**Window cleaning robot: product brief**

**Who and why**
- For a consumer brand that sells home appliances online and has them made under contract.
- Buyers have tall or upper-floor windows that they can't safely reach. They want to set a robot on the pane, press one button and step back.

**What it is**
- A mains-fed robot that holds itself to upright glass by suction, travels over the pane, wets it and wipes it.

**Targets**
- Size: at most 320 x 155 x 85 mm, to pass behind open blinds. Mass: at most 1.4 kg.
- Suction: 5,600 Pa on wet glass.
- Water: 50 ml on board, delivered whichever way the robot hangs.
- Speed: a square metre in 5 minutes.
- Stops at frames and at open glass edges.
- If the mains fails, it holds on for 15 minutes and sounds an alarm. The stop button must never drop it.
- The remote works from either side of the pane.
- Cleaning cloths come off by hand for washing.
- The button bears a 100 N push.

**Must fit**
- The brand's 24 V, 5 A adapter with a 5.5 x 2.5 mm barrel plug; 80 W while cleaning.
- The 4 mm safety rope in the carton. It must catch the robot after a 4 m fall.

**Conditions**
- Dry to wet glass, household detergent, grit, 5 to 40 °C.
- Any battery cells certified to IEC 62133-2.

**Volume and cost**
- 60,000 a year.
- Factory price US$55 packed, for a shelf price near US$170.

**The maker**
- A small-appliance moulder and assembler.
- Moulds may have side slides but no lifters.
- Final assembly is by hand, with no soldering on the line.

---

## What keeps it on the pane

I plan for 1.2 kg plus 50 g of water: 1.25 × 9.81 = 12.3 N. The suction that loads each disc acts inside a seal lip of 49.3 mm radius, so at 5,600 Pa each pad is pressed with π × 0.0493² × 5,600 = 43 N.

Full suction on dry glass would ask more than the disc drives' rated torque, so the fan is regulated from 4,000 Pa dry (30.5 N a pad) to 5,600 Pa wet. If one pad carries the weight alone, it needs a friction of 12.3 / 30.5 = 0.40 dry and 0.29 wet, and more while it also takes the torque of the swing.

## Walking on the cloths

| Choice | Options at the brief's limits | Result |
|---|---|---|
| Travel | Two 20 mm tracks in a 155 mm body leave a 115 mm cloth; two discs wipe 126 mm each | Discs: the cloths also walk and seal, without belts or pulleys |
| Suction | Two 50 mm fans must run at 39,200 rpm to match the tip speed of one 70 mm fan at 28,000 | One fan at the waist: one motor and driver to pay for |
| Gearing | Spur gears alone waste less, but pass more of the weight's torque back to the motor | Worm first, then two spur stages |
| Water | Gravity feed works in one attitude only | Pump, with a weighted pick-up hose |

One disc rests while its motor swings the body round it; then they swap. The axes are 150 mm apart, and the tank lies over one disc. With the body level and the other disc resting, the weight asks 11.8 × 0.075 + 0.5 × 0.15 = 0.96 N·m. The free disc spins against the swing, and its drag helps to push the body on.

## Torque at the disc

The ring backs the pad from 42 to about 63 mm radius, a mean of 53 mm. Pad drag is 43 × 0.5 × 0.053 = 1.1 N·m wet, and 30.5 × 0.8 × 0.053 = 1.3 N·m dry. With the seal's drag I estimate 1.3 and 1.5 N·m.

A brushed 24 V motor gives 8 mN·m at its working point. The ratio is 32 × 40/11 × 44/12 = 427, and at 52% efficiency the disc gets 1.77 N·m. Current limiting caps it at 2.5 N·m. Unloaded speed is 9,000 / 427 = 21 rpm.

At 2.5 N·m the output gear's teeth carry 2.5 / 0.0176 = 142 N. Over a 6 mm face at module 0.8, with a form factor of 0.35, that is 85 MPa. Acetal yields near 65 MPa, so the last two wheels are sintered steel. Acetal serves at the worm, where it runs quietly on brass.

The output shaft runs in two 688 bearings, 15.9 mm apart between faces; the upper one takes the 43 N thrust. A 683 on the worm's tip keeps thrust off the motor. The motor lies flat and ends 48.9 mm above the glass, just under the main board at 49.3 mm.

## One air path, two wells

Air passes through pad and wheel, up a port in each well, through the plenum and impeller, then over the fan motor and out of slots in the grip recesses. The blade tips run at about 99 m/s. 1.2 × 99² is 11,800 Pa, of which I expect about half as suction.

Each wheel seal's lip points outward, so room pressure holds it on the wheel. An O-ring squeezed round each gearbox nose seals even when the deck gives. Foam gaskets, 2 mm squeezed to 1.4, close plenum and fan.

## Water in any attitude

A sinker on a limp hose follows the water. The pump draws it past both mesh atomisers and returns it to the tank. The meshes therefore never stand under pump pressure, and air is carried off.

## When the mains fails

A bought, protected 14.8 V, 850 mAh pack takes over through a diode, without waiting for firmware. It holds 12.6 Wh. Holding 3,500 Pa takes an estimated 33 W, which gives 23 minutes at best; I count on 20. Both resting pads then press with 53 N and need a friction of 0.23. The button stops the discs only; the fan runs on.

## Pieces and how they are made

| Pieces | Material | Process and what it asks |
|---|---|---|
| Shell, chassis, plenum cover, fan housing, rings, tank, nozzle holders, button | ABS | Injection moulded; draft, slides for side openings |
| Gearbox halves, wheels, impeller and shroud | PA6-GF30 | Injection moulded; shaft bearing seats bored afterwards |
| Window, lenses | PC | Polished moulds |
| Worm; impeller hub | Brass; aluminium | Turned in one chucking |
| Worm wheel | Acetal | Moulded, teeth hobbed |
| Middle and output gears | Sintered steel | Pressed, the middle gear in two levels |
| Output shaft | Stainless 303 | Turned, milled, ground |
| Button spring | Stainless 304 | Coiled |
| Wheel seals, filler plug | Silicone | Pressed in moulds |
| Pump cradle | TPE | Injection moulded |
| Gaskets, battery pads | Foam | Die-cut |
| Cleaning pads | Microfibre | Cut and sewn, elastic hem |
| Boards | FR4 | Etched, reflowed |

At 60,000 a year moulds pay for themselves. The no-lifter rule shapes two hooked pieces. The ring's six hooks face its opening, so the core rises through it to their barbs. The fan housing's wire hooks stand over the exhausts, so the core reaches their undersides. Both drives use identical pieces, one turned half round, which halves the tooling for gearbox, wheel and ring.

## Wires, assembly and service

No wire crosses a turning joint. Leads are soldered to their devices, and capacitors to the drive motors, before final assembly. Each lead ends in a plug on the main board, so nothing is soldered on the line. Hooks and a wall keep wires off the fan's rotor.

Socket, speaker, receiver and nozzles go into the chassis first, then gearmotors, fan, tank, pump, battery and main board. The rope pin is laid in the seam, then the shell closes with eight screws from below; seals, wheels and pads follow. The fan lifts out as a unit once the wires and tubes over it are freed, and a loop in the button board's lead lets the shell open.

## Check against the brief

| Target | Verdict |
|---|---|
| 320 x 155 x 85 mm | Met: 290 x 140 x 77 |
| 1.4 kg | Not shown yet: planned at 1.2 kg dry, 1.25 filled; the pieces' masses must be added up and a sample weighed |
| 5,600 Pa | To be tested |
| 50 ml, any attitude | Missed. Tank holds 51 ml gross; hose and sinker take nearly 1 ml. A sinker that lies flat on the tank's lid has its mouth 3.5 mm up and leaves as much as 18 cm² × 3.5 mm = 6 ml behind, so the full 50 ml may ask for a tank of 57. Before release I must work out what stays behind in each attitude and find that room: gearbox, motor and shell stand within 3 mm of the tank, but the brief leaves 8 mm of height. Pick-up to be tested |
| 1 m² in 5 min | To be tested. A 30° swing carries a pad 79 mm; 101 swings without overlap leave 3.0 s each |
| Frames and edges | To be tested: motor current senses frames, lost vacuum senses edges. Both wells share the plenum, so I must work out how far a pad may pass an edge before the other loses its hold |
| Hold 15 min, alarm | To be tested: about 20 min expected; speaker fitted |
| Stop never drops it | To be tested: the button must stop only the disc drives and leave the fan running |
| Remote from both sides | To be tested: a second receiver looks through the glass between the pads |
| Cloths off by hand | To be tested: six snaps, about 10 N each |
| 100 N on the button | To be tested: its two slender legs see 18 MPa; they and the board under them need proof |
| Adapter and plug | Plug met: 5.5 x 2.5 socket. Current to be tested: all loads at their limits take an estimated 4.6 A of the 5 |
| 80 W | To be tested |
| 4 mm rope, 4 m fall | Rope fits the eye, 5.1 mm at its narrowest; the catch is to be tested with the steel pin, whose ABS seats bear the same pull |
| 5 to 40 °C, grit, detergent | To be tested |
| IEC 62133-2 | To be tested: the pack must come with its certificate |
| US$55 | Not costed; one fan, brushed motors and shared drive pieces serve it, but parts, moulds, assembly and packing must be priced before release |

The model after this text still has the 51 ml tank, not the larger one due before release.

Weak spots, all still open:
- **Rope pin.** I estimate a pull of 470 N. On the 7 mm span, an ABS bar 3 mm thick and 15 mm deep would see 18 MPa with clamped ends and 37 with free ends. ABS yields at 42 to 45 MPa, so it would bear one fall with little to spare, and people may stand underneath. A hardened stainless pin of 3 x 14 mm therefore lies in the seam, half in the shell and half in the chassis. It sees at most 470 × 10.5 / 4 / 2.65 = 466 MPa, less than half its yield strength; its ABS seats, each 3.5 mm long, see 470 / (2 × 3 × 3.5) = 22 MPa.
- **Holding without a brake.** The worm's 7.1° lead needs friction above about 0.12 to lock; the 58% efficiency I count on for it when greased means about 0.08, so it won't. At 0.96 N·m at most 2.3 mN·m reaches the motor; its own friction must hold that, as a shorted winding only slows it. Creep is to be tested; if there is any, the worm needs a smaller lead angle or the motor a brake.
- **Shared plugs.** Motors and atomisers use the same two-pin plug, so an end-of-line test must catch a swap. The atomisers still need a header that no motor lead fits; the model doesn't have it yet.
- **Pad friction.** Grip depends on the glass, and a greasy pane is the case to test first. When the robot feels itself slide, its controller rests both discs at full suction: together they need a friction of only 12.3 / 86 = 0.14. Whether it notices a slow slide, and then stops, is to be tested.

design.py (build123d, millimetres) builds the pieces and their assembly, and ends with product, the parts list, where each made piece names the folder of its shop programs. Its other words: bodies: what moves as one, the first standing still; joins: how the copies of a body hold; joints: a tree, each at 0 in the pose drawn; holds_by: the pair that keeps a setting, or hand, or load; stops: copies that meet at the end of a range; couples: gears, screws, belts and cables; springs: their two ends; cables: drawn only; order: each copy with the way it comes from, and how far; show: about six seconds of the product at work; stands: false if it is held, hung or bolted down; mounted: what a wall, door or bench holds; tube: a soft hose that may be pinched shut; in_place: wound, tied or threaded where it sits; yearly: how many are made in a year; spec: the ratings, loads, sizes and flows of such a product; drives: what moves each axis; tools: tool points with their payload. Part 1 of 3:

FILE: design.py
"""Twin-disc window cleaning robot. The glass is the floor; y runs along the body, toward the button end."""
import math
from functools import cache

from build123d import *


# Motor, switch, speaker, bush and DC socket, as sold
DC_MOTOR_D = 27.7  # can diameter
DC_MOTOR_FLATS = []  # thickness over the can's flats; none if it is round
DC_MOTOR_BODY = 37.8  # length of the can and its end cap
DC_MOTOR_CAP = 5.5  # length of the end cap
DC_MOTOR_TABS = 5  # length of the terminals behind it
DC_MOTOR_SHAFT = 2.3  # shaft diameter, round
DC_MOTOR_SHAFT_L = 12  # shaft's end from the front
DC_MOTOR_BOSS = 10  # boss round the shaft, diameter
DC_MOTOR_BOSS_H = 2  # boss height
DC_MOTOR_SCREWS = [-8, 8]  # threads in the front from the middle, along x; none if it is clamped
DC_MOTOR_THREAD = 2.5  # their thread
DC_MOTOR_VENTS = []  # cooling windows in the can, height; none if closed
TACT_SWITCH_W = 6  # body, both ways
TACT_SWITCH_H = 5  # height of the button's top over the board
TACT_SWITCH_HB = 3.5  # height of the body over the board
TACT_SWITCH_BUTTON = 3.5  # button diameter
TACT_SWITCH_RIM = 5  # height of the button's round part; below H if a square head for a cap stands on it
TACT_SWITCH_SQ = 0.0  # side of the square head, 0 if none
TACT_SWITCH_PX = 8  # terminals apart along x, middle of hole or pad
TACT_SWITCH_PY = 4.5  # terminals apart along y
TACT_SWITCH_LEG = 0.7  # terminal width
TACT_SWITCH_PIN = 0  # terminal length below the board's top, 0 for surface mount
TACT_SWITCH_SPAN = 9  # width over the terminals
SPEAKER_D = 20  # outside diameter
SPEAKER_H = 4  # depth over all
SPEAKER_RIM = 1.6  # width of the gasket on the rim
SPEAKER_RIM_H = 0.5  # gasket thickness
SPEAKER_TRAY = 2  # basket depth, rim to floor
SPEAKER_FLOOR = 14.6  # diameter of the basket's floor
SPEAKER_CUP = 10  # magnet cup diameter
SPEAKER_VENT = 1.6  # vents in the floor
SINTERED_BUSH_BORE = 3  # shaft diameter
SINTERED_BUSH_OD = 5  # outside diameter
SINTERED_BUSH_L = 4  # length
SINTERED_BUSH_CH = 0.2  # chamfers
DC_PANEL_SOCKET_PIN = 2.45  # centre pin
DC_PANEL_SOCKET_MOUTH = 5.7  # opening for the 5.5 x 2.5 plug
DC_PANEL_SOCKET_BODY = 10  # diameter of the body, which stays behind the panel
DC_PANEL_SOCKET_LEN = 9  # body length
DC_PANEL_SOCKET_NECK = 8  # the bush, M8 x 0.75, for the nut and the plug's collar
DC_PANEL_SOCKET_FLATS = 7.2  # across the bush's two flats
DC_PANEL_SOCKET_NECK_L = 8  # bush length
DC_PANEL_SOCKET_DEEP = 10  # depth that the plug enters
DC_PANEL_SOCKET_NUT = 10  # nut, across flats
DC_PANEL_SOCKET_NUT_H = 2  # nut height
DC_PANEL_SOCKET_TAGS = [[0, 0], [0, -3.4], [0, 3.4]]  # solder tags, as [x, y]: centre pin, sleeve, switch
DC_PANEL_SOCKET_TAG = [2.2, 0.4, 4.5]  # tag: width, thickness, length

# Plan and skin
LOBE_R = 70
DISC_Y = 75
WAIST = 63.3  # half the width
TIP = DISC_Y + LOBE_R
FLANK_R = (DISC_Y**2 + WAIST**2 - LOBE_R**2) / (2 * (LOBE_R - WAIST))  # the hollow arc that touches both lobes
UNDER, SEAM, TOP = 12, 37, 77  # heights over the glass
SHELL_WALL, WALL = 2.5, 2
DRAFT = 1
FULL_X, FULL_Y = 2.6, 2.15  # how full the dome is across and along; 2 is an ellipse
OVAL = 0.7  # how far the waist fades toward the crown
DOME_RISE = (0, 10, 20, 30, 40, 49, 57, 64, 70, 75, 79, 82.5, 85.5, 88)  # a section at each angle of the meridian
REBATE, TONGUE_H = 1.2, 1.5  # the half lap at the seam

# Grip recesses: z, inner face, half length, corner radius
RECESS = [(41.5, 53, 27.5, 8), (42.2, 50.6, 30.6, 10.5), (44.5, 48.7, 35, 13.5), (49, 47.3, 39.2, 16), (55, 46.4, 41, 19.5), (62, 45.8, 42.4, 22.5), (68, 45.3, 43.8, 25), (75, 44.8, 45.5, 27)]
LIP_X, LIP_ROOT, LIP_HALF, LIP_Z = 46.7, 45, 22, 64.5
VENTS, VENT_PITCH, VENT_W = 11, 4.4, 2.2
VENT_Z, VENT_H = 58.5, 10

# Controls
LENS_Y, LENS_PITCH, LENS_D, LENS_HOLE = 92, 11.5, 5, 5.5
LENS_SEAT, LENS_TIP = 62.5, 69.2
WINDOW_Y, WINDOW, WINDOW_OPENING, BEVEL = 74, (43, 20), (25, 12), 1.4
WINDOW_SUNK, WINDOW_T = 1, 1.4
BUTTON_Y, BUTTON_HOLE, BUTTON_D, BUTTON_SLOPE = 50.2, 16.2, 15.4, 5
BUTTON_SEAT, BUTTON_TOP, BUTTON_FLANGE, BUTTON_STROKE, SWITCH_TRAVEL = 70, 75.3, 1.2, 1.5, 0.25
BUFFER_D, BUFFER_L, BUFFER_FREE, BUFFER_PRELOAD = 3, 8.5, 4.5, 0.15  # 2.4 N a mm: it clicks the switch at 0.8 and never loads it past 4 N
SPRING_WIRE, SPRING_D, SPRING_COILS, SPRING_FREE = 1, 16.2, 3, 12.5  # the return spring presses with 3.2 N, so that the button clicks at 5.6 N

# Rope eye
NOTCH_W, NOTCH_L, NOTCH_FLOOR = 7, 10.5, 22
ROPE_PIN_D, ROPE_PIN_L, ROPE_SEATS = 3, 14, (17, 17)  # the steel pin lies in the seam; shell and chassis share it
ROPE_PIN = Plane((-ROPE_PIN_L / 2, 3.9 - TIP, SEAM), x_dir=(0, 0, 1), z_dir=(1, 0, 0))
STAY_AT, STAY_T = Vector(4.8, 7 - TIP), 2.1  # in both, a rib ties each cheek of the eye to the screw beside it

# Screws: TAPPING 2.9 and 2.2 in moulded bosses
PILOT, CLEAR, BOSS = 2.3, 3.3, 6
SMALL_PILOT, SMALL_CLEAR, SMALL_BOSS = 1.75, 2.5, 4.6
TOWER_D, TOWER_BORE, TOWER_R = 9.4, 6.2, 58.6
TOWER_SETS = ((-32, 50), (76, 39))  # angle about the disc's axis and height

# Chassis
TUB_DRAFT, TUB_EDGE = 2, 6
WELL_R, WELL_TOP = 52.5, 17
DECK = WELL_TOP + WALL
SEAL_R, SEAL_GROOVE, SEAL_BAND, GROOVE_END = 46.5, 2, 2.6, 14.6  # the wheel seal's band is squeezed into a groove
SEAL_LIP_R, SEAL_PRELOAD = 49.3, 0.5  # the lip points outward, so that suction presses it on the wheel
PORT, PORT_Y = (34, 13), 41
PLENUM, PLENUM_CORNER, PLENUM_WALL, PLENUM_TOP = (42, 97), 10, 3, 26
FOAM, FOAM_FITTED, CORD, CORD_FITTED = 2, 1.4, 1.5, 1.2  # gaskets and O-rings, free and squeezed
GLAND_FLOOR, GLAND_TOP, GLAND_WALL = 18.2, 19.9, 1.4  # the O-ring is squeezed round the gearbox's nose, so that it seals however the deck gives
NICHE_TOP, NICHE_DRAFT = SEAM - WALL, 0.6  # the bays in the flanks
SOCKET_AT, SOCKET_BAY_X, SOCKET_BAY_OPEN = Vector(-59.2, -76, 26), -52, 23  # the plug lies along the flank
SOCKET = Plane(SOCKET_AT, x_dir=(1, 0, 0), z_dir=Vector(0, -1, 0).rotate(Axis.X, NICHE_DRAFT))
FILLER_AT, FILLER_BAY_W, STRAP = Vector(-66.5, 68, 27.5), 33, 17  # the plug's strap is anchored so far from the neck
FILLER = Plane(FILLER_AT, x_dir=(0, 1, 0), z_dir=(-1, 0, 0))
FILLER_D, FILLER_BORE, ANCHOR_D = 10, 7.5, 3
SPEAKER_X, SPEAKER_Z = -37, 15
RECEIVER_X, RECEIVER_Z, RECEIVER_FENCE = 37, UNDER + WALL, 2  # a second infrared receiver looks out between the pads, so that the remote works through the pane
RECEIVER, RECEIVER_LENS, RECEIVER_DOME = (6, 7, 4), 5, 1.6  # TSOP4838
RECEIVER_LEG, RECEIVER_PITCH, RECEIVER_LEG_Z = (0.5, 5, 0.5), 2.54, 2.7  # its legs, cropped
BATTERY, BATTERY_AT, BATTERY_PAD, FENCE_TOP = (36, 46, 25), (42.2, -73.5), (24, 38), 36

# Fan
COVER_Z = PLENUM_TOP + FOAM_FITTED
HOUSING_Z = COVER_Z + WALL + FOAM_FITTED
HOUSING_R, FLANGE_R, HOUSING_TOP = 39, 42.5, 43.8
FAN_SCREWS = [(x, y) for x in (-29, 29) for y in (-38, 38)]
EAR_D = 8.4
IMPELLER_D, EYE_D, BLADES, BLADE_T, DISC_T = 70, 26, 9, 1.2, 1.5
SHROUD_Z, IMPELLER_TOP, HUB_END = 30.4, 39.3, 31
FAN_SHAFT, FAN_COLLAR, FAN_PILOT, FAN_BOLT_R, FAN_RPM = 4, 6, 12, 10.5, 28000  # the hub stops on the shaft's collar
INSERT_D, INSERT_BORE, INSERT_WAIST, INSERT_GROOVE = 8, FAN_SHAFT - 0.02, 7.2, 2  # the impeller's knurled hub
BALANCE_R, BALANCE_W, BALANCE_H, GATE_R = 27, 2, 1, 5.5  # a rim that is milled to balance the impeller to G6.3; the cuts are left out
TAP_AT, EXHAUST_R, EXHAUST_W, EXHAUSTS = (0, -45.6), 34.4, 7.6, (-25, 25, 155, 205)
GUARD_R, GUARD_ARC, GUARD_TOP = 22, (40, 268), 71.5  # a wall between the rotor and the wires
WIRE_HOOK_L, WIRE_HOOK_W, WIRE_HOOK_H = 5, 4, 9  # one over each exhaust

# Gear train, about the disc's axis: worm 1:32, then 11:40 and 12:44
MODULE, WORM_PD, WORM_WHEEL_TEETH = 0.8, 6.4, 32
FIRST_PINION, MIDDLE_TEETH, SECOND_PINION, OUTPUT_TEETH = 11, 40, 12, 44
SHIFT, BACKLASH, PRESSURE_ANGLE = 0.35, 0.08, 20  # backlash of each gear
MIDDLE_ANGLE, WORM_WHEEL_ANGLE = 3, 82  # each gear's bearing from the one that it drives
LEAD = math.pi * MODULE
LEAD_ANGLE = math.degrees(math.atan(MODULE / WORM_PD))
RATIO = WORM_WHEEL_TEETH * MIDDLE_TEETH / FIRST_PINION * OUTPUT_TEETH / SECOND_PINION
MIDDLE_AT = Vector(MODULE * (SECOND_PINION + OUTPUT_TEETH) / 2, 0).rotate(Axis.Z, MIDDLE_ANGLE)
WORM_WHEEL_AT = MIDDLE_AT + Vector(MODULE * (FIRST_PINION + MIDDLE_TEETH) / 2, 0).rotate(Axis.Z, WORM_WHEEL_ANGLE)
GEAR_Z, FACE, OUTPUT_Z, OUTPUT_FACE, MOTOR_Z, WORM_WHEEL_FACE = 23.8, 6.5, 30.7, 6, 35, 6
WORM_WHEEL_LEAD = math.pi * WORM_WHEEL_TEETH * WORM_PD  # of its helical teeth
WORM_WHEEL_TWIST = 360 * WORM_WHEEL_FACE / WORM_WHEEL_LEAD
MIDDLE_TOP, BUSH_SEAT = OUTPUT_Z + OUTPUT_FACE + 0.5, SINTERED_BUSH_OD  # H7, for bushes that are sold oversize
LIGHTENING_R, LIGHTENING_D = 10.2, 4.4  # six holes in each steel wheel
WORM_HUB, WORM_L, WORM_NECK, WORM_START, WORM_MESH = 10, 10, 4.5, 2.5, 17.5  # the last two from the motor's face
WORM_D = WORM_PD + 2 * MODULE
WORM_ROOT = WORM_PD - 2.5 * MODULE
WORM_GROOVE, WORM_STEM = 0.55, WORM_ROOT - 0.3  # width at the root; diameter of hub and neck
WORM_SHOULDER = WORM_HUB + WORM_L + WORM_NECK
WORM_BORE, WORM_GRIP = DC_MOTOR_SHAFT - 0.02, DC_MOTOR_SHAFT_L - WORM_START  # the motor's shaft stops on the bore's floor
MOTOR_AT = Vector(WORM_WHEEL_AT.X - WORM_MESH, WORM_WHEEL_AT.Y + (WORM_PD + MODULE * WORM_WHEEL_TEETH) / 2, MOTOR_Z)
MOTOR_RPM, MOTOR_TORQUE, EFFICIENCY = 9000, 0.008, 0.52  # greased worm 0.58, each spur stage 0.95
MOTOR_TAG = 0.33 * DC_MOTOR_D
TIP_BORE, TIP_D, TIP_W, TIP_LIP = 3, 7, 3, 5  # a 683 on the worm's tip takes its thrust, both ways
TIP_JOURNAL, TIP_SEAT, TIP_X = TIP_BORE + 0.005, TIP_D + 0.03, MOTOR_AT.X + WORM_START + WORM_SHOULDER
PIN_D, PIN_UNDER, PIN_L, PIN_Z, PIN_PLAY, PIN_FLOAT = 3, 0.03, 20, 21.2, 0.12, 0.3  # the pins slip into base and lid, which shut them in

# Gearbox
BOX_ROOM = [(-19, -19, 17), (40.4, -19, 16), (40.4, 48.7, 6), (10, 48.7, 0), (10, 19, 0), (-19, 19, 17)]  # x, y, corner radius
BOX_Z, BOX_SPLIT, BOX_TOP, MOUNT_T = 20.2, 30, 44.5, 3
LID_SCREWS = [(-17.9, 17.9, -45), (28, -24.3, 100), (45.4, 34, 180)]  # x, y, the way to the wall
MOUNT_SCREWS = [(-17.9, -17.9, 45), (43, -13.5, 151), (24, 54.2, -90)]
DOWELS, DOWEL_BOSS = [Vector(12.8, -18.1), Vector(28, 47.8)], 5.6  # two more pins locate the lid on the base
LID_POSTS, POST_TOP, POST_STEP, POST_HOLE = [(x, y) for x in (20, -13.5) for y in (-10, 5)], 49.3, 47, 7.1
BEARING_BORE, BEARING_D, BEARING_W, BEARING_LIP = 8, 16, 5, 13.8  # 688
JOURNAL, BEARING_SEAT = BEARING_BORE + 0.005, BEARING_D + 0.01  # ground to k5; bored to H7 after moulding, so that the outer rings slide
LOWER_BEARING, UPPER_BEARING, NOSE_D = 18.3, 39.2, 20
LOWER_SEAT = LOWER_BEARING - 0.15  # end float; suction holds the shaft up against the lid
SEAT_D, SEAT_FLAT, CLIP_T = 10, 4.2, 1  # the gear's seat on the shaft; clip DIN 6799 8
SHAFT_Z, HUB_TOP, HUB_FLATS, TAP_DEPTH, DRILL_DEPTH = 9, 16.4, 6, 9.5, 12
CLIP_Z = OUTPUT_Z + OUTPUT_FACE + 0.05
PIN_SEAT, PIN_BOSSES = GEAR_Z - 0.15, ((MIDDLE_AT, MIDDLE_TOP + 0.2), (WORM_WHEEL_AT, MOTOR_Z + WORM_WHEEL_FACE / 2 + 0.2))  # end play of the gears

# Wheel, ring and pad
PAD_R, PAD_T, HEM_R, RING_RIM = 68, 4, 54, 7
SOLE = PAD_T + WALL
WHEEL_R, WHEEL_TOP, HUB_R, SPOKES = 50.3, 13, 7, 6
CATCH_R, HOOK_W, HOOK_T, BARB = 42, 10, 1, 0.5  # each hook lets go at 10 N and 1.2 % strain
CONE, CONE_H, SLOT_L, SLOT_LEAD, GABLE = 2.8, 3.7, 3.2, 1.2, 1.4  # fitted blind, the hooks centre on a cone from 3 aside and find their slots within 4 degrees
STUD_R, STUDS, STUD_H = 56, 24, 0.7

# Spray
BARB_D, BARB_RIDGE, BARB_BORE, BARB_L = 2.8, 2.96, 1, 6  # for silicone tube 2 x 4
TUBE_D, TUBE_BORE, TUBE_BEND = 4, 2, 7
NOZZLE_X, NOZZLE_Z, NOZZLE_TILT = 56.8, 25.5, 20
NOZZLE = Plane((NOZZLE_X, 0, NOZZLE_Z), x_dir=Vector(0, 0, 1).rotate(Axis.Y, NOZZLE_TILT), z_dir=Vector(1, 0, 0).rotate(Axis.Y, NOZZLE_TILT))
NOZZLE_SCREWS = [(6, 13), (-6, -13)]
MESH_D, MIST_RING_D, MIST_RING_T, CUP_R, CUP_DEPTH, CUP_BACK = 16, 18.6, 4.2, 10.8, 3.4, 5.2
CHAMBER_R, EAR_L = 6, 6.7
TANK = [(-25.5, 50, 97, 19.6, 63, 6), (-44, 50.2, 96.8, 19.9, 59, 8), (-56, 51, 95.5, 20.1, 53, 9), (-62, 54.5, 91.5, 20.3, 47, 9)]  # x, y0, y1, z0, z1, corner
TANK_WALL, TANK_SCREWS, LUG_Z = 1.5, [(-39, 45), (-46, 102)], 27.5
PUMP_X, PUMP_Y, PUMP_Z, PUMP_D, PUMP_L, PUMP_PORTS = 33.5, 55, 54, 15, 34, 7
VENT_Y, OUTLET_Y, RETURN_Y = 60, 73.5, 84
HOSE_D, SINKER_D, SINKER_L, SINKER_AT = 3, 8, 10, Vector(-45, OUTLET_Y, 32.5)  # a sinker on a limp hose follows the water however the robot hangs
PUMP_GROOVE, CRADLE_Y = 14, DISC_Y + (LID_POSTS[0][1] + LID_POSTS[1][1]) / 2

# Boards
BOARD_T = 1.6
MAIN_BOARD, MAIN_AT = (90, 52), Vector(1, -77, POST_TOP)
PANEL_BOARD, PANEL_AT = (44, 56), Vector(0, 69, 58.5)
PANEL_SCREWS = [(x, y) for x in (-18.5, 18.5) for y in (58, 90)]
MAIN_SCREWS = [(-x, -y - DISC_Y) for x, y in LID_POSTS]
PH, XH = (2, 3.9, 4.5, 6, 8), (2.5, 4.9, 5.8, 7, 9.8)  # JST: pitch, ends, depth, header and mated height
ZH, PICOBLADE = (1.5, 3, 3.5, 4.5, 5.6), (1.25, 3, 3.2, 4.2, 4.8)  # JST and Molex: the leads of pump, receiver and speaker fit no other header
PLUG_ROW, PLUG_COLUMN = -55.5, 20.3  # no header's pins stand over the battery
PLUGS = {  # x, y, turn, pins, series
    "left mist": (-39.5, PLUG_ROW, 0, 2, PH), "speaker": (-32.4, PLUG_ROW, 0, 2, PICOBLADE), "motor A": (-25.3, PLUG_ROW, 0, 2, PH), "panel": (-13.2, PLUG_ROW, 0, 7, PH), "pump": (-1.1, PLUG_ROW, 0, 2, ZH),
    "fan": (9.2, PLUG_ROW, 0, 4, XH), "right mist": (19.5, PLUG_ROW, 0, 2, PH), "battery": (PLUG_COLUMN, -66.5, 90, 3, XH), "motor B": (PLUG_COLUMN, -80, 90, 2, PH),
    "receiver": (17.5, -89.7, 0, 3, ZH)}
POWER_PLUG, PANEL_PLUG, SENSOR_AT = (-32, -DISC_Y), (-14.8, 45.7), (0, -65)
POWER_PITCH = 3.96  # JST VH
BUFFER_Z = PANEL_AT.Z + BOARD_T + TACT_SWITCH_H - BUFFER_PRELOAD
SPRING_FITTED = BUTTON_SEAT - BUTTON_FLANGE - PANEL_AT.Z - BOARD_T

UP = (Align.CENTER, Align.CENTER, Align.MIN)
DOWN = (Align.CENTER, Align.CENTER, Align.MAX)
HALF_TURN = Rot(0, 0, 180)
DRIVES = [Pos(0, DISC_Y), HALF_TURN * Pos(0, DISC_Y)]
NOZZLES = [NOZZLE.location, HALF_TURN * NOZZLE.location]
TOWERS = [(i * TOWER_R * math.cos(math.radians(a)), j * (DISC_Y + TOWER_R * math.sin(math.radians(a))), z) for a, z in TOWER_SETS for i in (-1, 1) for j in (-1, 1)]
LENSES = [(k * LENS_PITCH, LENS_Y) for k in (-1, 0, 1)]
MOUNTS = [(k * x, k * (y + DISC_Y)) for k in (1, -1) for x, y, _ in MOUNT_SCREWS]


# Features that several pieces share

def pegs(places, d, root, end, draft=DRAFT):
    """Round bosses or core pins along z: d across at the free end, wider toward the root."""
    length, way = abs(end - root), math.copysign(1, end - root)
    planes = [Plane((x, y, root), z_dir=(0, 0, way)) for x, y, *_ in places]
    if not draft:
        return [Solid.make_cylinder(d / 2, length, p) for p in planes]
    return [Solid.make_cone(d / 2 + length * math.tan(math.radians(draft)), d / 2, length, p) for p in planes]


def pilots(places, d, mouth, floor, draft=0):
    """Holes for screws and pins, d across at the mouth, with a lead-in."""
    lead_in = pegs(places, d - draft / 10, mouth, mouth + math.copysign(0.4, floor - mouth), 35)
    holes = pegs(places, d - 2 * abs(floor - mouth) * math.tan(math.radians(draft)), mouth, floor, draft)
    return [hole + cone for hole, cone in zip(holes, lead_in)]


def profile(*points, plane=Plane.XZ):
    """A section through (radius, height) points; a third number rounds that corner."""
    with BuildSketch() as section:
        Polygon(*[p[:2] for p in points], align=None)
        for x, y, *radius in points:
            if any(radius):
                fillet(section.vertices().sort_by_distance((x, y, 0))[0], radius[0])
    return plane * section.sketch


def turned(*points):
    return Solid.revolve(profile(*points).face(), 360, Axis.Z)


def rounded(size, corner, at, z, grow=0):
    with BuildSketch(Plane.XY.offset(z)) as outline:
        with Locations(at):
            RectangleRounded(size[0] + 2 * grow, size[1] + 2 * grow, corner + grow)
    return outline.sketch


def oval(size, at, z, grow=0):
    with BuildSketch(Plane.XY.offset(z)) as outline:
        with Locations(at):
            SlotOverall(size[0] + 2 * grow, size[1] + 2 * grow)
    return outline.sketch


def drawn(sketch, height, draft=DRAFT):
    """A level sketch drawn up or down by height; it narrows by the draft on its way."""
    face = sketch.face()
    face = face if face.normal_at().Z * height > 0 else -face
    return Solid.extrude_taper(face, (0, 0, height), draft) if draft else Solid.extrude(face, (0, 0, height))


def barb(plane, root=0):
    """A hose barb along the plane's z, on a stem that reaches root behind the plane."""
    r = BARB_D / 2
    return plane * turned((0, -root), (r + 0.05, -root), (r, BARB_L - 2.5), (BARB_RIDGE / 2, BARB_L - 2.3), (r - 0.1, BARB_L), (0, BARB_L))


def barb_bore(plane, behind):
    return Solid.make_cylinder(BARB_BORE / 2, BARB_L + behind, plane.offset(-behind))


def both_ends(shape):
    return [shape, HALF_TURN * shape]


# Top shell and its trim

def plan(inset, z):
    """The body's outline: two lobes and two hollow flanks."""
    share = (LOBE_R - inset) / (LOBE_R + FLANK_R)
    x, y = (WAIST + FLANK_R) * share, DISC_Y * (1 - share)
    with BuildSketch(Plane.XY.offset(z)) as outline:
        with BuildLine():
            for k in (1, -1):
                ThreePointArc((k * x, k * y), (0, k * (TIP - inset)), (-k * x, k * y))
                ThreePointArc((k * x, -k * y), (k * (WAIST - inset), 0), (k * x, k * y))
        make_face()
    return outline.sketch


@cache
def dome(inset=0):
    """The skin above the seam, lofted through level sections that fade from the outline to an oval."""
    outline, count = plan(inset, 0).wire(), 64
    start = outline.param_at_point((0, inset - TIP, 0))
    rim = [outline @ ((start + k / count) % 1) for k in range(count)]
    sections = []
    for rise in DOME_RISE:
        t = math.sin(math.radians(rise))
        height = t * (TOP - SEAM - inset)
        lean = height * math.tan(math.radians(DRAFT))
        sx, sy = ((1 - t**full) ** (1 / full) * (1 - lean / half) for full, half in ((FULL_X, WAIST), (FULL_Y, TIP)))
        points = [p + (p / math.hypot(p.X / (WAIST - inset), p.Y / (TIP - inset)) - p) * OVAL * t * t for p in rim]
        sections.append(Wire([Edge.make_spline([(p.X * sx, p.Y * sy, SEAM + height) for p in points], periodic=True, parameters=list(range(count + 1)))]))
    return Solid.make_loft(sections)


def under_skin(depth):
    return Pos(0, 0, -depth) * dome()


@cache
def recess(grow=0):
    """The grip recess on the +x flank, or the body that lies grow behind it."""
    return Solid.make_loft([rounded((64, 2 * half + 1.3 * grow), corner + grow / 2, (x - grow + 32, 0), z - grow).wire() for z, x, half, corner in RECESS])


def grip_lip():
    with BuildSketch(Plane.XY.offset(LIP_Z)) as lens:
        with BuildLine():
            ThreePointArc((LIP_ROOT, -LIP_HALF), (LIP_X, 0), (LIP_ROOT, LIP_HALF))
            Polyline((LIP_ROOT, LIP_HALF), (LIP_ROOT - 3, LIP_HALF), (LIP_ROOT - 3, -LIP_HALF), (LIP_ROOT, -LIP_HALF))
        make_face()
    return drawn(lens.sketch, TOP - LIP_Z)


def vents():
    with BuildSketch(Plane.YZ.offset(LIP_ROOT - 3)) as slots:
        with Locations((0, VENT_Z)):
            with GridLocations(VENT_PITCH, 0, VENTS, 1):
                SlotOverall(VENT_H, VENT_W, rotation=90)
    return [Solid.extrude(slot, (7, 0, 0)) for slot in slots.sketch.faces()]


def notch(z, grow=0):
    return rounded((NOTCH_W, 2 * NOTCH_L), 2.2, (0, -TIP), z, grow)


def rope_block(z, grow=0):
    """It widens the rope eye's cheeks to seats for the pin."""
    return rounded(ROPE_SEATS, 1, (0, -TIP), z, grow)


def stays(root, end):
    """The two ribs from the rope eye's cheeks to the screws beside it."""
    screw = min((Vector(x, y) for x, y, _ in TOWERS), key=lambda at: (at - STAY_AT).length)
    foot = screw - (screw - STAY_AT).normalized() * (BOSS / 2)
    with BuildSketch(Plane.XY.offset(root)) as outline:
        SlotCenterPoint((STAY_AT + foot) / 2, foot, STAY_T)
        mirror(about=Plane.YZ)
    return [drawn(rib, end - root, 0.6) for rib in outline.sketch.faces()]


def shell_room():
    """What the core leaves hollow under the shell, between its bosses."""
    with BuildPart() as room:
        add(dome(SHELL_WALL))
        add(drawn(plan(REBATE, SEAM), TONGUE_H + 0.2, 0))
        add(both_ends(recess(SHELL_WALL)), mode=Mode.SUBTRACT)
        add([drawn(notch(TOP - 15, SHELL_WALL + 0.4), SEAM - TOP + 14), drawn(rope_block(TOP - 15), SEAM - TOP + 14, 0.6)], mode=Mode.SUBTRACT)
        add(drawn(oval(WINDOW, (0, WINDOW_Y), SEAM, 2.3), TOP - SEAM, 0) - under_skin(WINDOW_SUNK + WINDOW_T + 1.6), mode=Mode.SUBTRACT)  # the window's ledge
        for tower in TOWERS:
            add(pegs([tower], BOSS, TOP, tower[2])[0] - pilots([tower], PILOT, tower[2], TOP, 0.6), mode=Mode.SUBTRACT)
        add(stays(TOP - 20, TOWER_SETS[1][1] + 0.2), mode=Mode.SUBTRACT)
        panel_top = PANEL_AT.Z + BOARD_T
        add([boss - hole for boss, hole in zip(pegs(PANEL_SCREWS, SMALL_BOSS, TOP, panel_top), pilots(PANEL_SCREWS, SMALL_PILOT, panel_top, TOP, 0.6))], mode=Mode.SUBTRACT)
        add(pegs(LENSES, LENS_D + 2.4, TOP, LENS_SEAT), mode=Mode.SUBTRACT)
        add(pegs([(0, BUTTON_Y)], BUTTON_HOLE + 2.8, TOP, BUTTON_SEAT), mode=Mode.SUBTRACT)  # the button's collar
        with Locations((0, BUTTON_Y - BUTTON_HOLE / 2 - 0.75, BUTTON_SEAT)):
            Box(2, 1.1, BUTTON_STROKE + 1.5, align=DOWN, mode=Mode.SUBTRACT)  # its key
    return room.part


def window_seat():
    """The window's pocket, with the bevel round it."""
    def on_skin(grow, rise):
        rims = (drawn(oval(WINDOW, (0, WINDOW_Y), SEAM, grow), TOP - SEAM, 0) & dome()).faces().sort_by(Axis.Z)[-1]
        return Pos(0, 0, rise) * rims.outer_wire()
    low, high = (oval(WINDOW, (0, WINDOW_Y), z, grow).wire() for z, grow in ((TOP - 15, 0.1), (TOP, 2 * BEVEL)))
    return Solid.make_loft([low, on_skin(0.15, -WINDOW_SUNK), on_skin(2 * BEVEL - 0.15, WINDOW_SUNK), high], ruled=True) - under_skin(WINDOW_SUNK + WINDOW_T + 0.05)


def make_top_shell():
    with BuildPart() as shell:
        add(dome())
        add(both_ends(recess() - grip_lip()), mode=Mode.SUBTRACT)
        add(shell_room(), mode=Mode.SUBTRACT)
        add([slot for vent in vents() for slot in both_ends(vent)], mode=Mode.SUBTRACT)
        add(window_seat(), mode=Mode.SUBTRACT)
        extrude(oval(WINDOW_OPENING, (0, WINDOW_Y), TOP), SEAM - TOP, mode=Mode.SUBTRACT)
        add(pilots(LENSES, LENS_D, LENS_SEAT, TOP) + pegs(LENSES, LENS_HOLE, TOP, LENS_TIP - 2.2), mode=Mode.SUBTRACT)
        add(pegs([(0, BUTTON_Y)], BUTTON_HOLE - 0.1, BUTTON_SEAT - 4, TOP, 0.6), mode=Mode.SUBTRACT)
        add(drawn(notch(SEAM - 1), 23, -DRAFT), mode=Mode.SUBTRACT)
        add(rope_pin_seat(), mode=Mode.SUBTRACT)
    return shell.part


def make_window():
    with BuildPart() as window:
        extrude(oval(WINDOW, (0, WINDOW_Y), SEAM), TOP - SEAM)
        add(under_skin(WINDOW_SUNK), mode=Mode.INTERSECT)
        add(under_skin(WINDOW_SUNK + WINDOW_T), mode=Mode.SUBTRACT)
    return window.part


def make_lens():
    r, tip, foot = LENS_D / 2 - 0.05, LENS_TIP - LENS_SEAT, PANEL_AT.Z + BOARD_T + 0.05 - LENS_SEAT
    with BuildPart() as lens:
        with BuildSketch(Plane.XZ):
            with BuildLine():
                Polyline((0, tip - 2.6), (1.1, tip - 2.6), (1.2, -0.6), (1.9, -1), (2, foot), (3.3, foot), (3.25, 0), (r, 0), (r - 0.07, tip - 1.7))  # its skirt stands round the LED
                TangentArc((0, tip), (r - 0.07, tip - 1.7), tangent=(1, 0))
                Line((0, tip), (0, tip - 2.6))
            make_face()
        revolve(axis=Axis.Z)
    return lens.part


def make_power_button():
    top, mouth, feet = BUTTON_TOP - BUTTON_SEAT, BUFFER_Z + BUFFER_FREE - BUTTON_SEAT, PANEL_AT.Z + BOARD_T + BUTTON_STROKE - BUTTON_SEAT
    face = Plane((0, 0, top), z_dir=Vector(0, 0, 1).rotate(Axis.X, -BUTTON_SLOPE))
    with BuildPart() as button:
        add(pegs([(0, 0)], BUTTON_D, 0, top + 1))
        split(bisect_by=face, keep=Keep.BOTTOM)
        fillet(button.faces().sort_by(Axis.Z)[-1].edges(), 0.4)
        with Locations(face.offset(79.7)):
            Sphere(80, rotation=(90, 0, 0), mode=Mode.SUBTRACT)  # a shallow dish for the finger
        Cylinder(BUTTON_HOLE / 2 + 1.3, BUTTON_FLANGE, align=DOWN)  # flange
        with Locations((0, -BUTTON_HOLE / 2 - 1, 0)):
            Box(2.4, 2, BUTTON_FLANGE, align=DOWN, mode=Mode.SUBTRACT)  # keyway
        add(pegs([(0, 0)], BUTTON_D - 2.8, -BUTTON_FLANGE, top)[0].split(face.offset(-1.7), Keep.BOTTOM), mode=Mode.SUBTRACT)
        add(pegs([(0, 0)], BUFFER_D + 2, top - 1, mouth))  # socket for the buffer
        add(pilots([(0, 0)], BUFFER_D - 0.3, mouth, mouth + BUFFER_L - BUFFER_FREE), mode=Mode.SUBTRACT)
        add([drawn(rounded((1.4, 2.8), 0.4, (0, y), top - 0.9), feet - top + 0.9, 0.6) for y in (-5.4, 5.4)])  # two legs pilot the spring and stop on the board
    return button.part


def make_button_spring():
    with BuildPart() as spring:
        Cylinder(SPRING_D / 2, SPRING_FITTED, align=UP)
        Hole(SPRING_D / 2 - SPRING_WIRE)
    return spring.part


def make_button_buffer():
    with BuildPart() as buffer:
        Cylinder(BUFFER_D / 2, BUFFER_L, align=UP)
    return buffer.part



def scoop(grow):
    """The slanted facet that carries a nozzle."""
    side = profile((-22.5 - grow, 0), (22.5 + grow, 0), (18.5 + grow, NICHE_TOP + 2 * grow, 4 + grow), (-18.5 - grow, NICHE_TOP + 2 * grow, 4 + grow), plane=Plane.YZ.offset(40))
    return Solid.extrude(side.face(), (30, 0, 0)).split(NOZZLE.offset(WALL - grow), Keep.TOP)


def socket_bay(grow):
    """The bay along the flank for the DC plug. Where it touches the well it is open to it, so that no knife edge is left."""
    lean = SOCKET_AT.Z * math.tan(math.radians(NICHE_DRAFT))
    x, y = SOCKET_BAY_X + lean, SOCKET_AT.Y + lean
    return [drawn(rounded((LOBE_R, LOBE_R), 1, (x - LOBE_R / 2, y - LOBE_R / 2), 0, grow), NICHE_TOP + 4 * grow, NICHE_DRAFT),
            drawn(rounded((16, SOCKET_BAY_OPEN), 1, (x + 3, y - 3 - SOCKET_BAY_OPEN / 2), 0, grow), WELL_TOP + grow, NICHE_DRAFT)]


def filler_bay(grow):
    """The closed bay round the filler, from which a spill runs off outside."""
    y, half, top = FILLER_AT.Y + STRAP / 2 - 1.5, FILLER_BAY_W / 2 + grow, NICHE_TOP + 4 * grow
    side = profile((y - half - 0.8, 0), (y + half + 0.8, 0), (y + half, top, 7), (y - half, top, 7), plane=Plane.YZ.offset(-LOBE_R - 2))
    panel = Plane(FILLER_AT + Vector(grow, 0, 0), z_dir=Vector(1, 0, 0).rotate(Axis.Y, -NICHE_DRAFT))
    return Solid.extrude(side.face(), (15, 0, 0)).split(panel, Keep.BOTTOM)


def wells(grow):
    return pegs([(0, DISC_Y), (0, -DISC_Y)], 2 * (WELL_R + grow), 0, WELL_TOP + grow, 3)


@cache
def tub(inset=0):
    """The chassis' outside, or the body that lies inset behind it."""
    with BuildPart() as body:
        add(drawn(plan(1.2 * inset, SEAM), UNDER + inset - SEAM, TUB_DRAFT))
        fillet(body.faces().sort_by(Axis.Z)[0].edges(), TUB_EDGE - inset)
        add([*wells(inset), *both_ends(scoop(inset)), *socket_bay(inset), filler_bay(inset)], mode=Mode.SUBTRACT)
        if inset:
            add([drawn(notch(0, inset + 0.8), SEAM + 1), drawn(rope_block(0), SEAM + 1, 0.6)], mode=Mode.SUBTRACT)
    return body.part


def plenum(z, grow=0):
    return rounded(PLENUM, PLENUM_CORNER, (0, 0), z, grow)


def side_holes():
    """The openings in the chassis' flanks: two nozzles, the socket, and the filler with its plug's anchor."""
    nozzle = [NOZZLE * turned((0, -0.5), (4.7, -0.5), (7.3, WALL + 0.5), (0, WALL + 0.5))]
    for x, y in NOZZLE_SCREWS:  # drawn along x, and long enough for the tilted screw
        across = Plane(NOZZLE.from_local_coords((x, y, WALL / 2)), x_dir=(0, 0, 1), z_dir=(1, 0, 0))
        nozzle.append(across * drawn(oval((SMALL_CLEAR + 0.6, SMALL_CLEAR), (0, 0), -WALL), 2 * WALL, 0))
    socket = SOCKET.offset(0.5) * drawn(socket_bush(0.1), -WALL - 1, 0)
    filler = [FILLER * pegs([at], d, 0.5, -WALL - 0.5, 0)[0] for at, d in (((0, 0), FILLER_D + 0.5), ((STRAP, 0), ANCHOR_D))]
    return [nozzle, [HALF_TURN * hole for hole in nozzle], [socket], filler]


def rope_pin_seat():
    """The groove round the rope pin, half in the shell and half in the chassis."""
    return Solid.make_cylinder(ROPE_PIN_D / 2 + 0.025, ROPE_PIN_L + 0.2, ROPE_PIN.offset(-0.1))


def make_rope_pin():
    r = ROPE_PIN_D / 2
    with BuildPart() as pin:
        add(turned((0, 0), (r - 0.3, 0), (r, 0.3), (r, ROPE_PIN_L - 0.3), (r - 0.3, ROPE_PIN_L), (0, ROPE_PIN_L)))
    return pin.part


def make_chassis():
    floor = UNDER + WALL
    with BuildPart() as chassis:
        add(tub())
        add(tub(WALL), mode=Mode.SUBTRACT)
        with BuildSketch(Plane.XY.offset(SEAM)):  # tongue
            add(plan(REBATE + 0.15, 0))
            add([plan(1.2 * WALL, 0), rope_block(0, 0.3)], mode=Mode.SUBTRACT)
        extrude(amount=TONGUE_H)
        ribs = [drawn(plenum(floor - 1, PLENUM_WALL + 0.14), PLENUM_TOP - floor + 1, 0.6) - drawn(plenum(PLENUM_TOP), floor - 1 - PLENUM_TOP, 0.6)]
        ribs += [pegs([tower], TOWER_D, floor - 1, tower[2], 0.6)[0] for tower in TOWERS]
        ribs += stays(floor - 1, SEAM - 0.2)
        bosses = [(at, top) for places, top in ((FAN_SCREWS, COVER_Z), (MOUNTS, BOX_SPLIT - MOUNT_T), (TANK_SCREWS, LUG_Z)) for at in places]
        ribs += [pegs([at], BOSS, floor - 1, top)[0] for at, top in bosses]
        (x, y), across, along = BATTERY_AT, BATTERY[0] / 2 + 1.4, BATTERY[1] / 2 + 1.4
        fences = [((1.6, 20), (x + across, y)), ((1.6, 14), (x - across, y)), ((10, 1.6), (x - 5, y + along)), ((10, 1.6), (x + 3, y - along))]
        ribs += [drawn(rounded(size, 0.6, at, floor - 1), FENCE_TOP - floor + 1, 0.6) for size, at in fences]  # battery pocket
        add([rib - wells(WALL / 2) for rib in ribs])
        for (x, y), top in bosses:
            over_well = math.hypot(x, abs(y) - DISC_Y) < WELL_R + WALL
            add(pilots([(x, y)], PILOT, top, DECK - 0.2 if over_well else floor + 0.3, 0.6), mode=Mode.SUBTRACT)
        add(Pos(SPEAKER_X, 0) * turned((8.4, floor), (11.3, floor), (11.3, SPEAKER_Z + 1), (10.4, SPEAKER_Z + 1), (10.15, SPEAKER_Z + 0.6), (10.15, SPEAKER_Z), (8.4, SPEAKER_Z)))  # speaker seat
        fence, pocket = (rounded(RECEIVER[:2], 0.3, (RECEIVER_X, 0), floor, grow) for grow in (1.6, 0.15))
        add(drawn(fence, RECEIVER_FENCE) - drawn(pocket, RECEIVER_FENCE, -5))  # receiver seat
        eye = RECEIVER_LENS / 2 + 0.15
        add(Pos(RECEIVER_X, 0) * turned((0, UNDER), (eye + 1.5, UNDER), (eye, UNDER + WALL / 2), (eye, floor), (0, floor)), mode=Mode.SUBTRACT)  # flared opening for its lens
        for side in (-1, 1):  # the ribs of the seal's groove
            r = SEAL_R + side * SEAL_GROOVE / 2
            rib = turned((r + 1.2 * side, WELL_TOP), (r, WELL_TOP), (r, GROOVE_END + 0.3), (r + 0.3 * side, GROOVE_END), (r + 1.2 * side, GROOVE_END))
            add([place * rib for place in DRIVES])
        add(both_ends(drawn(rounded(PORT, 6, (0, PORT_Y), WELL_TOP), WALL, 0)), mode=Mode.SUBTRACT)
        noses, gland = [(0, DISC_Y), (0, -DISC_Y)], NOSE_D + 2 * CORD_FITTED
        add(pegs(noses, gland + 2 * GLAND_WALL, DECK, GLAND_TOP))
        add(pilots(noses, gland, GLAND_TOP, GLAND_FLOOR) + pegs(noses, NOSE_D + 0.2, GLAND_FLOOR, WELL_TOP, 0), mode=Mode.SUBTRACT)
        for tower in TOWERS:
            add(pegs([tower], TOWER_BORE, UNDER - 1, tower[2] - WALL, 0.6) + pegs([tower], CLEAR, tower[2] - WALL, tower[2], 0), mode=Mode.SUBTRACT)
        with BuildSketch(Plane((SPEAKER_X, 0, UNDER))):  # speaker grille
            for radius, count in ((0, 1), (3.5, 6), (6.8, 12)):
                with PolarLocations(radius, count):
                    Circle(1.15)
        extrude(amount=WALL, mode=Mode.SUBTRACT)
        add([hole for group in side_holes() for hole in group], mode=Mode.SUBTRACT)
        add(drawn(notch(SEAM), NOTCH_FLOOR - SEAM), mode=Mode.SUBTRACT)  # the rope's way round the pin
        add(drawn(notch(UNDER - 1, 0.15), NOTCH_FLOOR - WALL - UNDER + 1), mode=Mode.SUBTRACT)
        add(rope_pin_seat(), mode=Mode.SUBTRACT)
    return chassis.part


# Fan

def make_plenum_gasket():
    with BuildPart() as gasket:
        extrude(plenum(0, PLENUM_WALL + 0.3) - plenum(0), FOAM)
    return gasket.part


def make_plenum_cover():
    top = COVER_Z + WALL
    with BuildPart() as cover:
        with BuildSketch(Plane.XY.offset(COVER_Z)):
            add(plenum(0, PLENUM_WALL + 0.8))
            Circle(FLANGE_R)
            for x, y in FAN_SCREWS:
                SlotCenterPoint((0.85 * x, 0.85 * y), (x, y), EAR_D)
        extrude(amount=WALL)
        add(drawn(plenum(COVER_Z, -0.2), -2.9, 2) - drawn(plenum(COVER_Z, -1.4), -2.9, 0))  # pilots the cover and its gasket
        r = HOUSING_R - 0.15
        add(turned((r - 1.3, top), (r, top), (r, HOUSING_Z + 0.5), (r - 0.35, HOUSING_Z + 0.9), (r - 1.3, HOUSING_Z + 0.9)))  # pilots the housing
        add(pegs(FAN_SCREWS, 7, top, HOUSING_Z))
        add(pegs(FAN_SCREWS, CLEAR, COVER_Z, HOUSING_Z, 0), mode=Mode.SUBTRACT)
        add(pilots([(0, 0)], EYE_D + 3.4, top, COVER_Z), mode=Mode.SUBTRACT)
        tap = Plane((*TAP_AT, top))
        add(barb(tap))
        add(barb_bore(tap, WALL), mode=Mode.SUBTRACT)
    return cover.part


def make_fan_gasket():
    with BuildPart() as gasket:
        with BuildSketch():
            Circle(FLANGE_R)
            Circle(HOUSING_R, mode=Mode.SUBTRACT)
        extrude(amount=FOAM)
    return gasket.part


def wire_hooks(*section):
    """A hook of that section, measured from the inner edge of each exhaust."""
    edge = EXHAUST_R - EXHAUST_W / 2
    ring = Rot(0, 0, -15) * Solid.revolve(profile(*((edge + r, HOUSING_TOP + z) for r, z in section)).face(), 30, Axis.Z)
    hook = ring & drawn(rounded((20, WIRE_HOOK_W), 1, (edge, 0), HOUSING_TOP - WALL), WIRE_HOOK_H + 3 * WALL, 0.6)
    return [Rot(0, 0, angle) * hook for angle in EXHAUSTS]


def make_fan_housing():
    roof, flange = HOUSING_TOP - WALL, HOUSING_Z + WALL
    with BuildPart() as housing:
        with BuildSketch(Plane.XY.offset(HOUSING_Z)):
            Circle(FLANGE_R)
            for x, y in FAN_SCREWS:
                SlotCenterPoint((0.9 * x, 0.9 * y), (x, y), EAR_D)
        extrude(amount=WALL)
        add(turned((0, flange), (HOUSING_R + WALL, flange), (HOUSING_R + WALL - 0.3, HOUSING_TOP, 2), (0, HOUSING_TOP)))
        add(turned((0, HOUSING_Z), (HOUSING_R, HOUSING_Z), (HOUSING_R - 0.3, roof), (0, roof)), mode=Mode.SUBTRACT)
        with BuildSketch(Plane.XY.offset(roof)) as windows:  # exhaust, toward both flanks
            for angle in EXHAUSTS:
                SlotArc(Edge.make_circle(EXHAUST_R, start_angle=angle - 15, end_angle=angle + 15), EXHAUST_W)
        extrude(windows.sketch, WALL, mode=Mode.SUBTRACT)
        vane = drawn(oval((7, 1.4), (0, 0), roof + 0.5), flange - roof - 0.5, 0.6)
        add([Rot(0, 0, angle) * Pos(HOUSING_R - 0.8, 0) * Rot(0, 0, 55) * vane for angle in (56, 90, 124, 236, 270, 304)])  # diffuser
        with BuildSketch(Plane.XY.offset(HOUSING_TOP)) as guard:  # open toward +x, where the exhaust cools the motor
            SlotArc(Edge.make_circle(GUARD_R, start_angle=GUARD_ARC[0], end_angle=GUARD_ARC[1]), WALL)
        add(drawn(guard.sketch, GUARD_TOP - HOUSING_TOP, 0.6))
        reach, high = WIRE_HOOK_L, WIRE_HOOK_H
        add(wire_hooks((-1.8, 0), (0, 0), (0.1, high), (reach - 1.3, high), (reach - 1.2, high - 4), (reach, high - 4), (reach - 0.1, high + 1.6), (-1.6, high + 1.6)))
        add(pilots([(0, 0)], FAN_PILOT + 0.15, HOUSING_TOP, roof), mode=Mode.SUBTRACT)
        with Locations((0, 0, HOUSING_TOP)):
            with PolarLocations(FAN_BOLT_R, 3, 90):
                Hole(1.7, WALL)
        add(pegs(FAN_SCREWS, CLEAR, HOUSING_Z, flange, 0), mode=Mode.SUBTRACT)
    return housing.part


def blades(z, thickness):
    """Backward-curved blades, for a fan that turns anticlockwise."""
    points = [Vector(r, 0).rotate(Axis.Z, a) for r, a in ((EYE_D / 2 + 2, 0), (EYE_D / 2 + 12, -38), (IMPELLER_D / 2 - 1.7, -64))]
    with BuildSketch(Plane.XY.offset(z)) as outline:
        with PolarLocations(0, BLADES):
            SlotArc(Edge.make_three_point_arc(*points), thickness)
    return outline.sketch.faces()


def make_impeller_hub():
    r, bore, waist, groove = INSERT_D / 2, INSERT_BORE / 2, INSERT_WAIST / 2, (HUB_END + IMPELLER_TOP - INSERT_GROOVE) / 2
    with BuildPart() as hub:  # knurled outside
        add(turned((bore, HUB_END), (r, HUB_END), (r, groove), (waist, groove), (waist, groove + INSERT_GROOVE), (r, groove + INSERT_GROOVE), (r, IMPELLER_TOP), (bore + 0.3, IMPELLER_TOP), (bore, IMPELLER_TOP - 0.3)))
    return hub.part


def make_impeller():
    back, tips, r = IMPELLER_TOP - DISC_T, SHROUD_Z + DISC_T - 0.4, INSERT_D / 2
    with BuildPart() as impeller:
        add(turned((r - 0.6, HUB_END), (r + 1.6, HUB_END, 0.8), (r + 2, back, 2), (IMPELLER_D / 2, back), (IMPELLER_D / 2, IMPELLER_TOP), (r - 0.6, IMPELLER_TOP)))
        for inner in (GATE_R - BALANCE_W / 2, BALANCE_R):  # a ring for the gates, and the balancing rim
            add(turned((inner, IMPELLER_TOP), (inner + BALANCE_W, IMPELLER_TOP), (inner + BALANCE_W - 0.1, IMPELLER_TOP + BALANCE_H), (inner + 0.1, IMPELLER_TOP + BALANCE_H)))
        add([drawn(blade, tips - back, 0.6) for blade in blades(back, BLADE_T + 0.1)])
        add(make_impeller_hub(), mode=Mode.SUBTRACT)
    return impeller.part


def make_impeller_shroud():
    r, top = EYE_D / 2, SHROUD_Z + DISC_T
    with BuildPart() as shroud:
        add(turned((r + 0.1, COVER_Z), (r + 1.2, COVER_Z), (r + 1.3, SHROUD_Z), (IMPELLER_D / 2, SHROUD_Z), (IMPELLER_D / 2, top), (r, top, 0.8)))
        add([drawn(blade, -0.4, 0) for blade in blades(top, BLADE_T + 0.1)], mode=Mode.SUBTRACT)  # the blades are welded into these grooves
    return shroud.part

def make_fan_motor_base():
    with BuildPart() as base:
        add(turned((2.1, -WALL), (FAN_PILOT / 2 - 0.3, -WALL), (FAN_PILOT / 2, 0.3 - WALL), (FAN_PILOT / 2, 0), (15, 0), (15, 4), (5.5, 4), (5.5, 21), (2.1, 21)))  # flange and bearing tube
        with PolarLocations(FAN_BOLT_R, 3, 90):
            Cylinder(1.5, 4, align=UP, mode=Mode.SUBTRACT)
    return base.part


def make_fan_motor_driver():
    with BuildPart() as board:
        add(turned((5.5, 4), (20, 4), (20, 5.6), (5.5, 5.6)))
        with Locations((0, 0, 5.6)):
            with PolarLocations(16, 6):
                Box(4, 5, 1.4, align=UP)
    return board.part


def make_fan_motor_stator():
    with BuildPart() as stator:
        add(turned((5.5, 8), (12.5, 8), (12.5, 10), (14, 10), (14, 19), (12.5, 19), (12.5, 21), (5.5, 21)))
        with PolarLocations(12, 9):
            Box(7, 1.2, 50, mode=Mode.SUBTRACT)
    return stator.part


def make_fan_motor_rotor():
    end, stop, r = HUB_END - HOUSING_TOP, IMPELLER_TOP - HOUSING_TOP, FAN_SHAFT / 2
    with BuildPart() as rotor:
        add(turned((0, end), (r - 0.3, end), (r, end + 0.3), (r, stop), (FAN_COLLAR / 2, stop), (FAN_COLLAR / 2, stop + 2), (r, stop + 2), (r, 22.5), (14.3, 22.5), (14.3, 8.5), (17, 8.5), (17, 24.5, 1.5), (4, 24.5), (4, 25.5), (0, 25.5)))
        with PolarLocations(9.5, 6):
            Cylinder(2.5, 60, mode=Mode.SUBTRACT)
    return rotor.part


# Disc drives

def gear(teeth, z, shift=0, turn=0):
    """An involute outline with a tooth on +x and rounded roots."""
    pitch, angle = MODULE * teeth / 2, math.radians(PRESSURE_ANGLE)
    base, tip, root = pitch * math.cos(angle), pitch + MODULE * (1 + shift), pitch - MODULE * (1.15 - shift)
    involute = lambda a: math.tan(a) - a
    half = (MODULE * (math.pi / 2 + 2 * shift * math.tan(angle)) - BACKLASH) / (2 * pitch) + involute(angle)
    flank = lambda r, side, k: Vector(r, 0).rotate(Axis.Z, turn + 360 * k / teeth + side * math.degrees(half - involute(math.acos(min(base / r, 1)))))
    foot, edges = max(base, root), []
    for k in range(teeth):
        for side in (-1, 1):
            edges.append(Edge.make_three_point_arc(*(flank(r, side, k) for r in (foot, (foot + tip) / 2, tip))))
            if root < foot:
                edges.append(Edge.make_line(flank(root, side, k), flank(foot, side, k)))
        edges += [Edge.make_line(flank(tip, -1, k), flank(tip, 1, k)), Edge.make_three_point_arc(flank(root, 1, k), flank(root - MODULE / 8, 0, k + 0.5), flank(root, -1, k + 1))]
    return Pos(0, 0, z) * Face(Wire(edges))


def middle_wheel(z):
    return gear(MIDDLE_TEETH, z, -SHIFT)


def middle_pinion(z):
    return gear(SECOND_PINION, z, SHIFT)


def output_wheel(z):
    return gear(OUTPUT_TEETH, z, -SHIFT)


def make_worm():
    r, root, flank = WORM_D / 2, WORM_ROOT / 2, math.tan(math.radians(PRESSURE_ANGLE))
    stem, journal, end, tip = WORM_STEM / 2, TIP_JOURNAL / 2, WORM_HUB + WORM_L, WORM_SHOULDER + TIP_W
    wide = WORM_GROOVE / 2 + (r + 0.1 - root) * flank
    groove = profile((root, -WORM_GROOVE / 2), (r + 0.1, -wide), (r + 0.1, wide), (root, WORM_GROOVE / 2))
    turn = Solid.sweep(groove.face(), Wire([Edge.make_helix(LEAD, LEAD, root)]), is_frenet=True)
    with BuildPart() as worm:
        add(turned((0, 0), (stem, 0), (stem, WORM_HUB), (r - 0.8, WORM_HUB), (r, WORM_HUB + 0.8), (r, end), (stem, end), (stem, WORM_SHOULDER),
                   (journal, WORM_SHOULDER), (journal, tip - 0.3), (journal - 0.3, tip), (0, tip)))
        for k in range(int(WORM_HUB / LEAD), int(end / LEAD) + 2):
            add(Pos(0, 0, k * LEAD) * turn, mode=Mode.SUBTRACT)
        add(turned((0, 0), (WORM_BORE / 2 + 0.3, 0), (WORM_BORE / 2, 0.3), (WORM_BORE / 2, WORM_GRIP), (0, WORM_GRIP)), mode=Mode.SUBTRACT)
    return worm.part


def worm_wheel_blank():
    """The worm wheel as moulded, with its pinion and a plain rim."""
    low, top, hub, tip = MOTOR_Z - WORM_WHEEL_FACE / 2, MOTOR_Z + WORM_WHEEL_FACE / 2, GEAR_Z + FACE + 0.6, MODULE * (WORM_WHEEL_TEETH / 2 + 1)
    rim, under, over = tip - 3.7, MOTOR_Z - WALL / 2, MOTOR_Z + WALL / 2
    with BuildPart() as blank:
        add(turned((0, hub), (5.8, hub), (5.9, under), (rim, under), (rim + 0.1, low), (tip, low), (tip, top), (rim + 0.1, top), (rim, over),
                   (4.3, over), (4.2, hub + 1.8), (3.1, hub + 1.8), (3, top), (0, top)))  # web in the middle, hub cored to an even wall
        add(drawn(gear(FIRST_PINION, GEAR_Z, SHIFT), hub - GEAR_Z, 0))
        add(pilots([(0, 0)], PIN_D + PIN_PLAY, GEAR_Z, top), mode=Mode.SUBTRACT)
    return blank.part


def make_worm_wheel():
    low, top = MOTOR_Z - WORM_WHEEL_FACE / 2, MOTOR_Z + WORM_WHEEL_FACE / 2
    with BuildPart() as wheel:
        add(Solid.make_loft([gear(WORM_WHEEL_TEETH, z, 0, turn).outer_wire() for z, turn in ((low, 0), (top, WORM_WHEEL_TWIST))], ruled=True))  # hobbed at the worm's lead angle
        core = pegs([(0, 0)], MODULE * (WORM_WHEEL_TEETH - 4), 0, top, 0)[0]
        add(core, mode=Mode.SUBTRACT)
        add(worm_wheel_blank() & core)
    return wheel.part


def gear_holes(z, bore, flat=0):
    """A steel wheel's bore, with a flat if it drives its shaft, and six holes that lighten it."""
    with BuildSketch(Plane.XY.offset(z)) as holes:
        Circle(bore / 2)
        if flat:
            with Locations((flat + 1, 0)):
                Rectangle(2, bore, mode=Mode.SUBTRACT)
        with PolarLocations(LIGHTENING_R, 6):
            Circle(LIGHTENING_D / 2)
    return holes.sketch


def output_holes(z):
    return gear_holes(z, SEAT_D + 0.1, SEAT_FLAT + 0.05)


def make_middle_gear():
    with BuildPart() as wheel:
        add(drawn(middle_wheel(GEAR_Z), FACE, 0))
        add(drawn(middle_pinion(GEAR_Z + FACE), MIDDLE_TOP - GEAR_Z - FACE, 0))
        extrude(gear_holes(GEAR_Z, BUSH_SEAT), MIDDLE_TOP - GEAR_Z, mode=Mode.SUBTRACT)
    return wheel.part


def make_output_gear():
    with BuildPart() as wheel:
        add(drawn(output_wheel(OUTPUT_Z), OUTPUT_FACE, 0))
        extrude(output_holes(OUTPUT_Z), OUTPUT_FACE, mode=Mode.SUBTRACT)
    return wheel.part


def make_output_shaft():
    r, seat, low, top, ch = JOURNAL / 2, SEAT_D / 2, LOWER_BEARING + BEARING_W, UPPER_BEARING + BEARING_W, 0.4
    groove = [(seat, CLIP_Z), (4, CLIP_Z), (4, CLIP_Z + CLIP_T + 0.1), (seat, CLIP_Z + CLIP_T + 0.1)]
    with BuildPart() as shaft:
        add(turned((0, SHAFT_Z), (r - ch, SHAFT_Z), (r, SHAFT_Z + ch), (r, low), (seat, low), *groove, (seat, UPPER_BEARING - 0.3), (seat - 0.3, UPPER_BEARING), (r, UPPER_BEARING), (r, top - ch), (r - ch, top), (0, top)))
        add(turned((0, SHAFT_Z), (2, SHAFT_Z), (2, SHAFT_Z + TAP_DEPTH), (1.65, SHAFT_Z + TAP_DEPTH), (1.65, SHAFT_Z + DRILL_DEPTH), (0, SHAFT_Z + DRILL_DEPTH + 1)), mode=Mode.SUBTRACT)  # M4
        with Locations((HUB_FLATS / 2 + 1, 0, SHAFT_Z), (-HUB_FLATS / 2 - 1, 0, SHAFT_Z)):
            Box(2, SEAT_D, HUB_TOP + 0.2 - SHAFT_Z, align=UP, mode=Mode.SUBTRACT)
        with Locations((SEAT_FLAT + 1, 0, OUTPUT_Z)):
            Box(2, SEAT_D, top - OUTPUT_Z, align=UP, mode=Mode.SUBTRACT)
    return shaft.part


def box_outline(z, grow=0):
    room = profile(*BOX_ROOM, plane=Plane.XY.offset(z)).face()
    return Face(room.outer_wire().offset_2d(grow, Kind.INTERSECTION)) if grow else room


def box_ears(screws, z, width):
    return [Pos(x, y, z) * Rot(0, 0, way) * oval((width + 3, width), (1.5, 0), 0) for x, y, way in screws]


def on_motor_axis(x):
    return Plane((x, MOTOR_AT.Y, MOTOR_Z), x_dir=(0, 1, 0), z_dir=(1, 0, 0))


def motor_holes():
    return [on_motor_axis(MOTOR_AT.X) * hole for hole in pilots([(0, 0)], DC_MOTOR_BOSS + 0.1, 0, 3) + pegs([(x, 0) for x in DC_MOTOR_SCREWS], 2.8, 0, 3, 0)]


def tip_seat():
    """The seat of the worm's bearing, in line with the motor's pilot, and the hole through its lip."""
    r, floor = TIP_SEAT / 2, TIP_W + 0.05
    return on_motor_axis(TIP_X) * turned((0, 0), (r + 0.4, 0), (r + 0.4, 0.4), (r, 0.9), (r, floor), (TIP_LIP / 2, floor), (TIP_LIP / 2, floor + 1.5), (0, floor + 1.5))


def motor_wall(z, grow=0):
    (x, far, _), near = BOX_ROOM[3], BOX_ROOM[4][1] + WALL + 0.3
    return profile((x - WALL - grow, near - grow), (x + grow, near - grow), (x + grow, far + WALL + grow), (x - WALL - grow, far + WALL + grow), plane=Plane.XY.offset(z))


def box_room(end):
    """The room for the gears from the split to a floor or roof, between the dowels' bosses."""
    return drawn(box_outline(BOX_SPLIT), end - BOX_SPLIT) - pegs(DOWELS, DOWEL_BOSS, end, BOX_SPLIT)
